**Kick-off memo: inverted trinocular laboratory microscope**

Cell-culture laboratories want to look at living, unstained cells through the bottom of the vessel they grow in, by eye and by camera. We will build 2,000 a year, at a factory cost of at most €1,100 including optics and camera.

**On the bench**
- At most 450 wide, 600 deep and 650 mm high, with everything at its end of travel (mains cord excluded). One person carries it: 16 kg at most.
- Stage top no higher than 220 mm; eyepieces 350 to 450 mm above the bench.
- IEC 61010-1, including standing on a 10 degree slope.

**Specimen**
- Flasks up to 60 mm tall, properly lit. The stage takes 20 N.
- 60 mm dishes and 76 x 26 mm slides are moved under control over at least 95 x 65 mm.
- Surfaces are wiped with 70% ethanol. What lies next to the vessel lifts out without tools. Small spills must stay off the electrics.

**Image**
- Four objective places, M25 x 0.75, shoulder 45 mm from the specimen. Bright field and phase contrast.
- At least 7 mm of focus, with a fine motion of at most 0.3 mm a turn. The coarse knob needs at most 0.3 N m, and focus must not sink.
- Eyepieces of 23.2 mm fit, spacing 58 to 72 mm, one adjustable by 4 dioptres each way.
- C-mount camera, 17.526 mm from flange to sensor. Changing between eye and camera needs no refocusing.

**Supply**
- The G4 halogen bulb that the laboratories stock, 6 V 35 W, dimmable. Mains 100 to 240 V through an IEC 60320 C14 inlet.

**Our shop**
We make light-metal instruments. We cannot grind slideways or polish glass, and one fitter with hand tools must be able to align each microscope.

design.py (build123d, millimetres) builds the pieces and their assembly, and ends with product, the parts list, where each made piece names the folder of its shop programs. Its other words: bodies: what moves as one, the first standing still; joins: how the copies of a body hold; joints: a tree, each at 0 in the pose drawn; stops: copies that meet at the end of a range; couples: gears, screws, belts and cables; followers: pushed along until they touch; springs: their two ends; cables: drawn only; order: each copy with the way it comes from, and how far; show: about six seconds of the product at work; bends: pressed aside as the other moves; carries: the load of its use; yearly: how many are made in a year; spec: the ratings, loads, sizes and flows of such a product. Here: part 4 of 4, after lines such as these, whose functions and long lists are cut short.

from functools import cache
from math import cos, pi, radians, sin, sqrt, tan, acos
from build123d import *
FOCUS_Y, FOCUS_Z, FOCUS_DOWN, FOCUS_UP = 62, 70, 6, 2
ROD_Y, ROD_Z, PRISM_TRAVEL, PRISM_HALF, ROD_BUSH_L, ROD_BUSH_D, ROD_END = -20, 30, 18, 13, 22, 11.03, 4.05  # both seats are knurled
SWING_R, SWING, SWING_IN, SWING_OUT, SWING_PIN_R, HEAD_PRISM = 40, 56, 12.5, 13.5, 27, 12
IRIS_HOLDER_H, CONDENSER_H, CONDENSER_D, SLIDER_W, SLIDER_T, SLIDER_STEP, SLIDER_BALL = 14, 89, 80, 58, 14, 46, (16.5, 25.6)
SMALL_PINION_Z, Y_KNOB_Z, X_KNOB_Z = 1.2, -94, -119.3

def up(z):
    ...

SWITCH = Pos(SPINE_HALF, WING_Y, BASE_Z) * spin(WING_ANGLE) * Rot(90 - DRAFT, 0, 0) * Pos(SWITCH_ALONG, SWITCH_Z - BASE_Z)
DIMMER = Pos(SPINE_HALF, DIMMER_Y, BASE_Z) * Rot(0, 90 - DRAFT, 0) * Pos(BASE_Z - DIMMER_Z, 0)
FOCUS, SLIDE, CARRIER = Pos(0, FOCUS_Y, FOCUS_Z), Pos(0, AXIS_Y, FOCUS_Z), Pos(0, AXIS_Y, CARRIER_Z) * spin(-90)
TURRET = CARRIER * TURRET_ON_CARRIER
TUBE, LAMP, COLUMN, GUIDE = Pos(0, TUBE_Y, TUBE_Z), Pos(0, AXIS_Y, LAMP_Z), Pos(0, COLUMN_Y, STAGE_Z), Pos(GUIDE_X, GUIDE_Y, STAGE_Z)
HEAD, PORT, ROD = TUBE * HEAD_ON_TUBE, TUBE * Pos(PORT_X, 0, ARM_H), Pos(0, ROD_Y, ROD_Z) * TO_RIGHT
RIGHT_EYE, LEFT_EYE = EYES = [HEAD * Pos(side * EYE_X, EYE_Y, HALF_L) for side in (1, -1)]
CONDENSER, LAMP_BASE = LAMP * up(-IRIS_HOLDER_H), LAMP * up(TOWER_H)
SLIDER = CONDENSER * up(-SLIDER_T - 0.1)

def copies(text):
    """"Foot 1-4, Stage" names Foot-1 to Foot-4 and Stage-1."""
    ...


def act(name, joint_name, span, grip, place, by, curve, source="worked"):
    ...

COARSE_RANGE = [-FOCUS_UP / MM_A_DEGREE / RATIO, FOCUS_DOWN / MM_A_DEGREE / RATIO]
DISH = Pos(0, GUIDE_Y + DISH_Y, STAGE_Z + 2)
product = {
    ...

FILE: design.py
    "spec": {
        "volts": 230, "watts": 50, "wetted": [], "meets": ["ethanol"], "range_c": [10, 40],
        "mates": [["Turret-1", "M25 nosepiece"], ["Objective barrel-1", "M25 objective"], ["Camera adapter-1", "C-mount male"], ["Dish-1", "dish 60"]],
        "work": [{"drive": "coarse", "by": "hand", "out": "focus", "travel": FOCUS_DOWN + FOCUS_UP},
                 {"drive": "x knob", "by": "finger", "out": "guide x", "travel": 110}, {"drive": "y knob", "by": "finger", "out": "guide y", "travel": 75}],
        "acts": [
            act("key press", "switch", (0, 18), "Rocker", SWITCH * Pos(6, 0, 4), ["the switch's snap spring"], [[0, 0], [7, 4], [10, 0], [18, 3]], "guessed"),
            act("set brightness", "dimmer", (-135, 135), "Dimmer knob", DIMMER * Pos(9.5, 0, 12), ["grease"], [[-135, 15], [135, 15]], "guessed"),
            act("lift the dish out", "dish", (0, 20), "Dish", DISH * Pos(27, 0, 9), ["its weight"], [[0, 0.05], [20, 0.05]]),
            act("change objective", "turret", (0, 90), "Turret", TURRET * Pos(48, 0, 3), ["Detent spring-1", copies("Detent ball, Turret")], [[0, 0], [1, 180], [4, 35], [86, 35], [89, -90], [90, 0]]),
            act("set eye spacing", "left half", (-SWING_IN, SWING_OUT), "Left half", LEFT_EYE * Pos(-29, 0, -20), [copies("Hinge wave washer, Left half"), "grease"], [[-SWING_IN, 7], [SWING_OUT, 7]]),
            act("coarse focus", "coarse", COARSE_RANGE[::-1], "Coarse knob", FOCUS * Pos(46, 0, 28), [copies("Focus wave washer, Gear wheel"), "grease"], [[COARSE_RANGE[1], 140], [COARSE_RANGE[0], 140]]),
            act("fine focus", "fine", (0, -360), "Fine knob", FOCUS * Pos(72, 0, 17), [copies("Fine spacer, Coarse knob"), "grease"], [[0, 11], [-360, 11]]),
            act("move the specimen across", "x knob", (0, 360), "X knob", GUIDE * Pos(12, 0, X_KNOB_Z - 11), [copies("Guide wave washer, Small pinion 2"), "grease"], [[0, 20], [360, 20]]),
            act("move the specimen forward", "y knob", (0, -360), "Y knob", GUIDE * Pos(15, 0, Y_KNOB_Z - 10), [copies("Guide shaft, Guide carriage"), "grease"], [[0, 30], [-360, 30]]),
            act("push the phase slider", "slider", (0, SLIDER_STEP), "Phase slider", SLIDER * Pos(-86, 0, 7), ["Detent spring-2", copies("Detent ball 2, Phase slider")], [[0, 0], [0.5, 6], [2, 2], [SLIDER_STEP - 2, 2], [SLIDER_STEP - 0.5, -2], [SLIDER_STEP, 0]]),
            act("set the iris", "iris", (-30, 30), "Iris lever", CONDENSER * Pos(0, -50, 3), ["friction of the leaves"], [[-30, 1], [30, 1]], "guessed"),
            act("pull the prism rod", "prism", (0, PRISM_TRAVEL), "Rod knob", TUBE * ROD * up(42), ["Detent spring-3", copies("Detent ball 3, Prism way")],
                [[0, 0], [0.3, 6], [2, 3], [PRISM_TRAVEL - 2, 3], [PRISM_TRAVEL - 0.5, -1], [PRISM_TRAVEL, 0]]),
        ],
    },
}
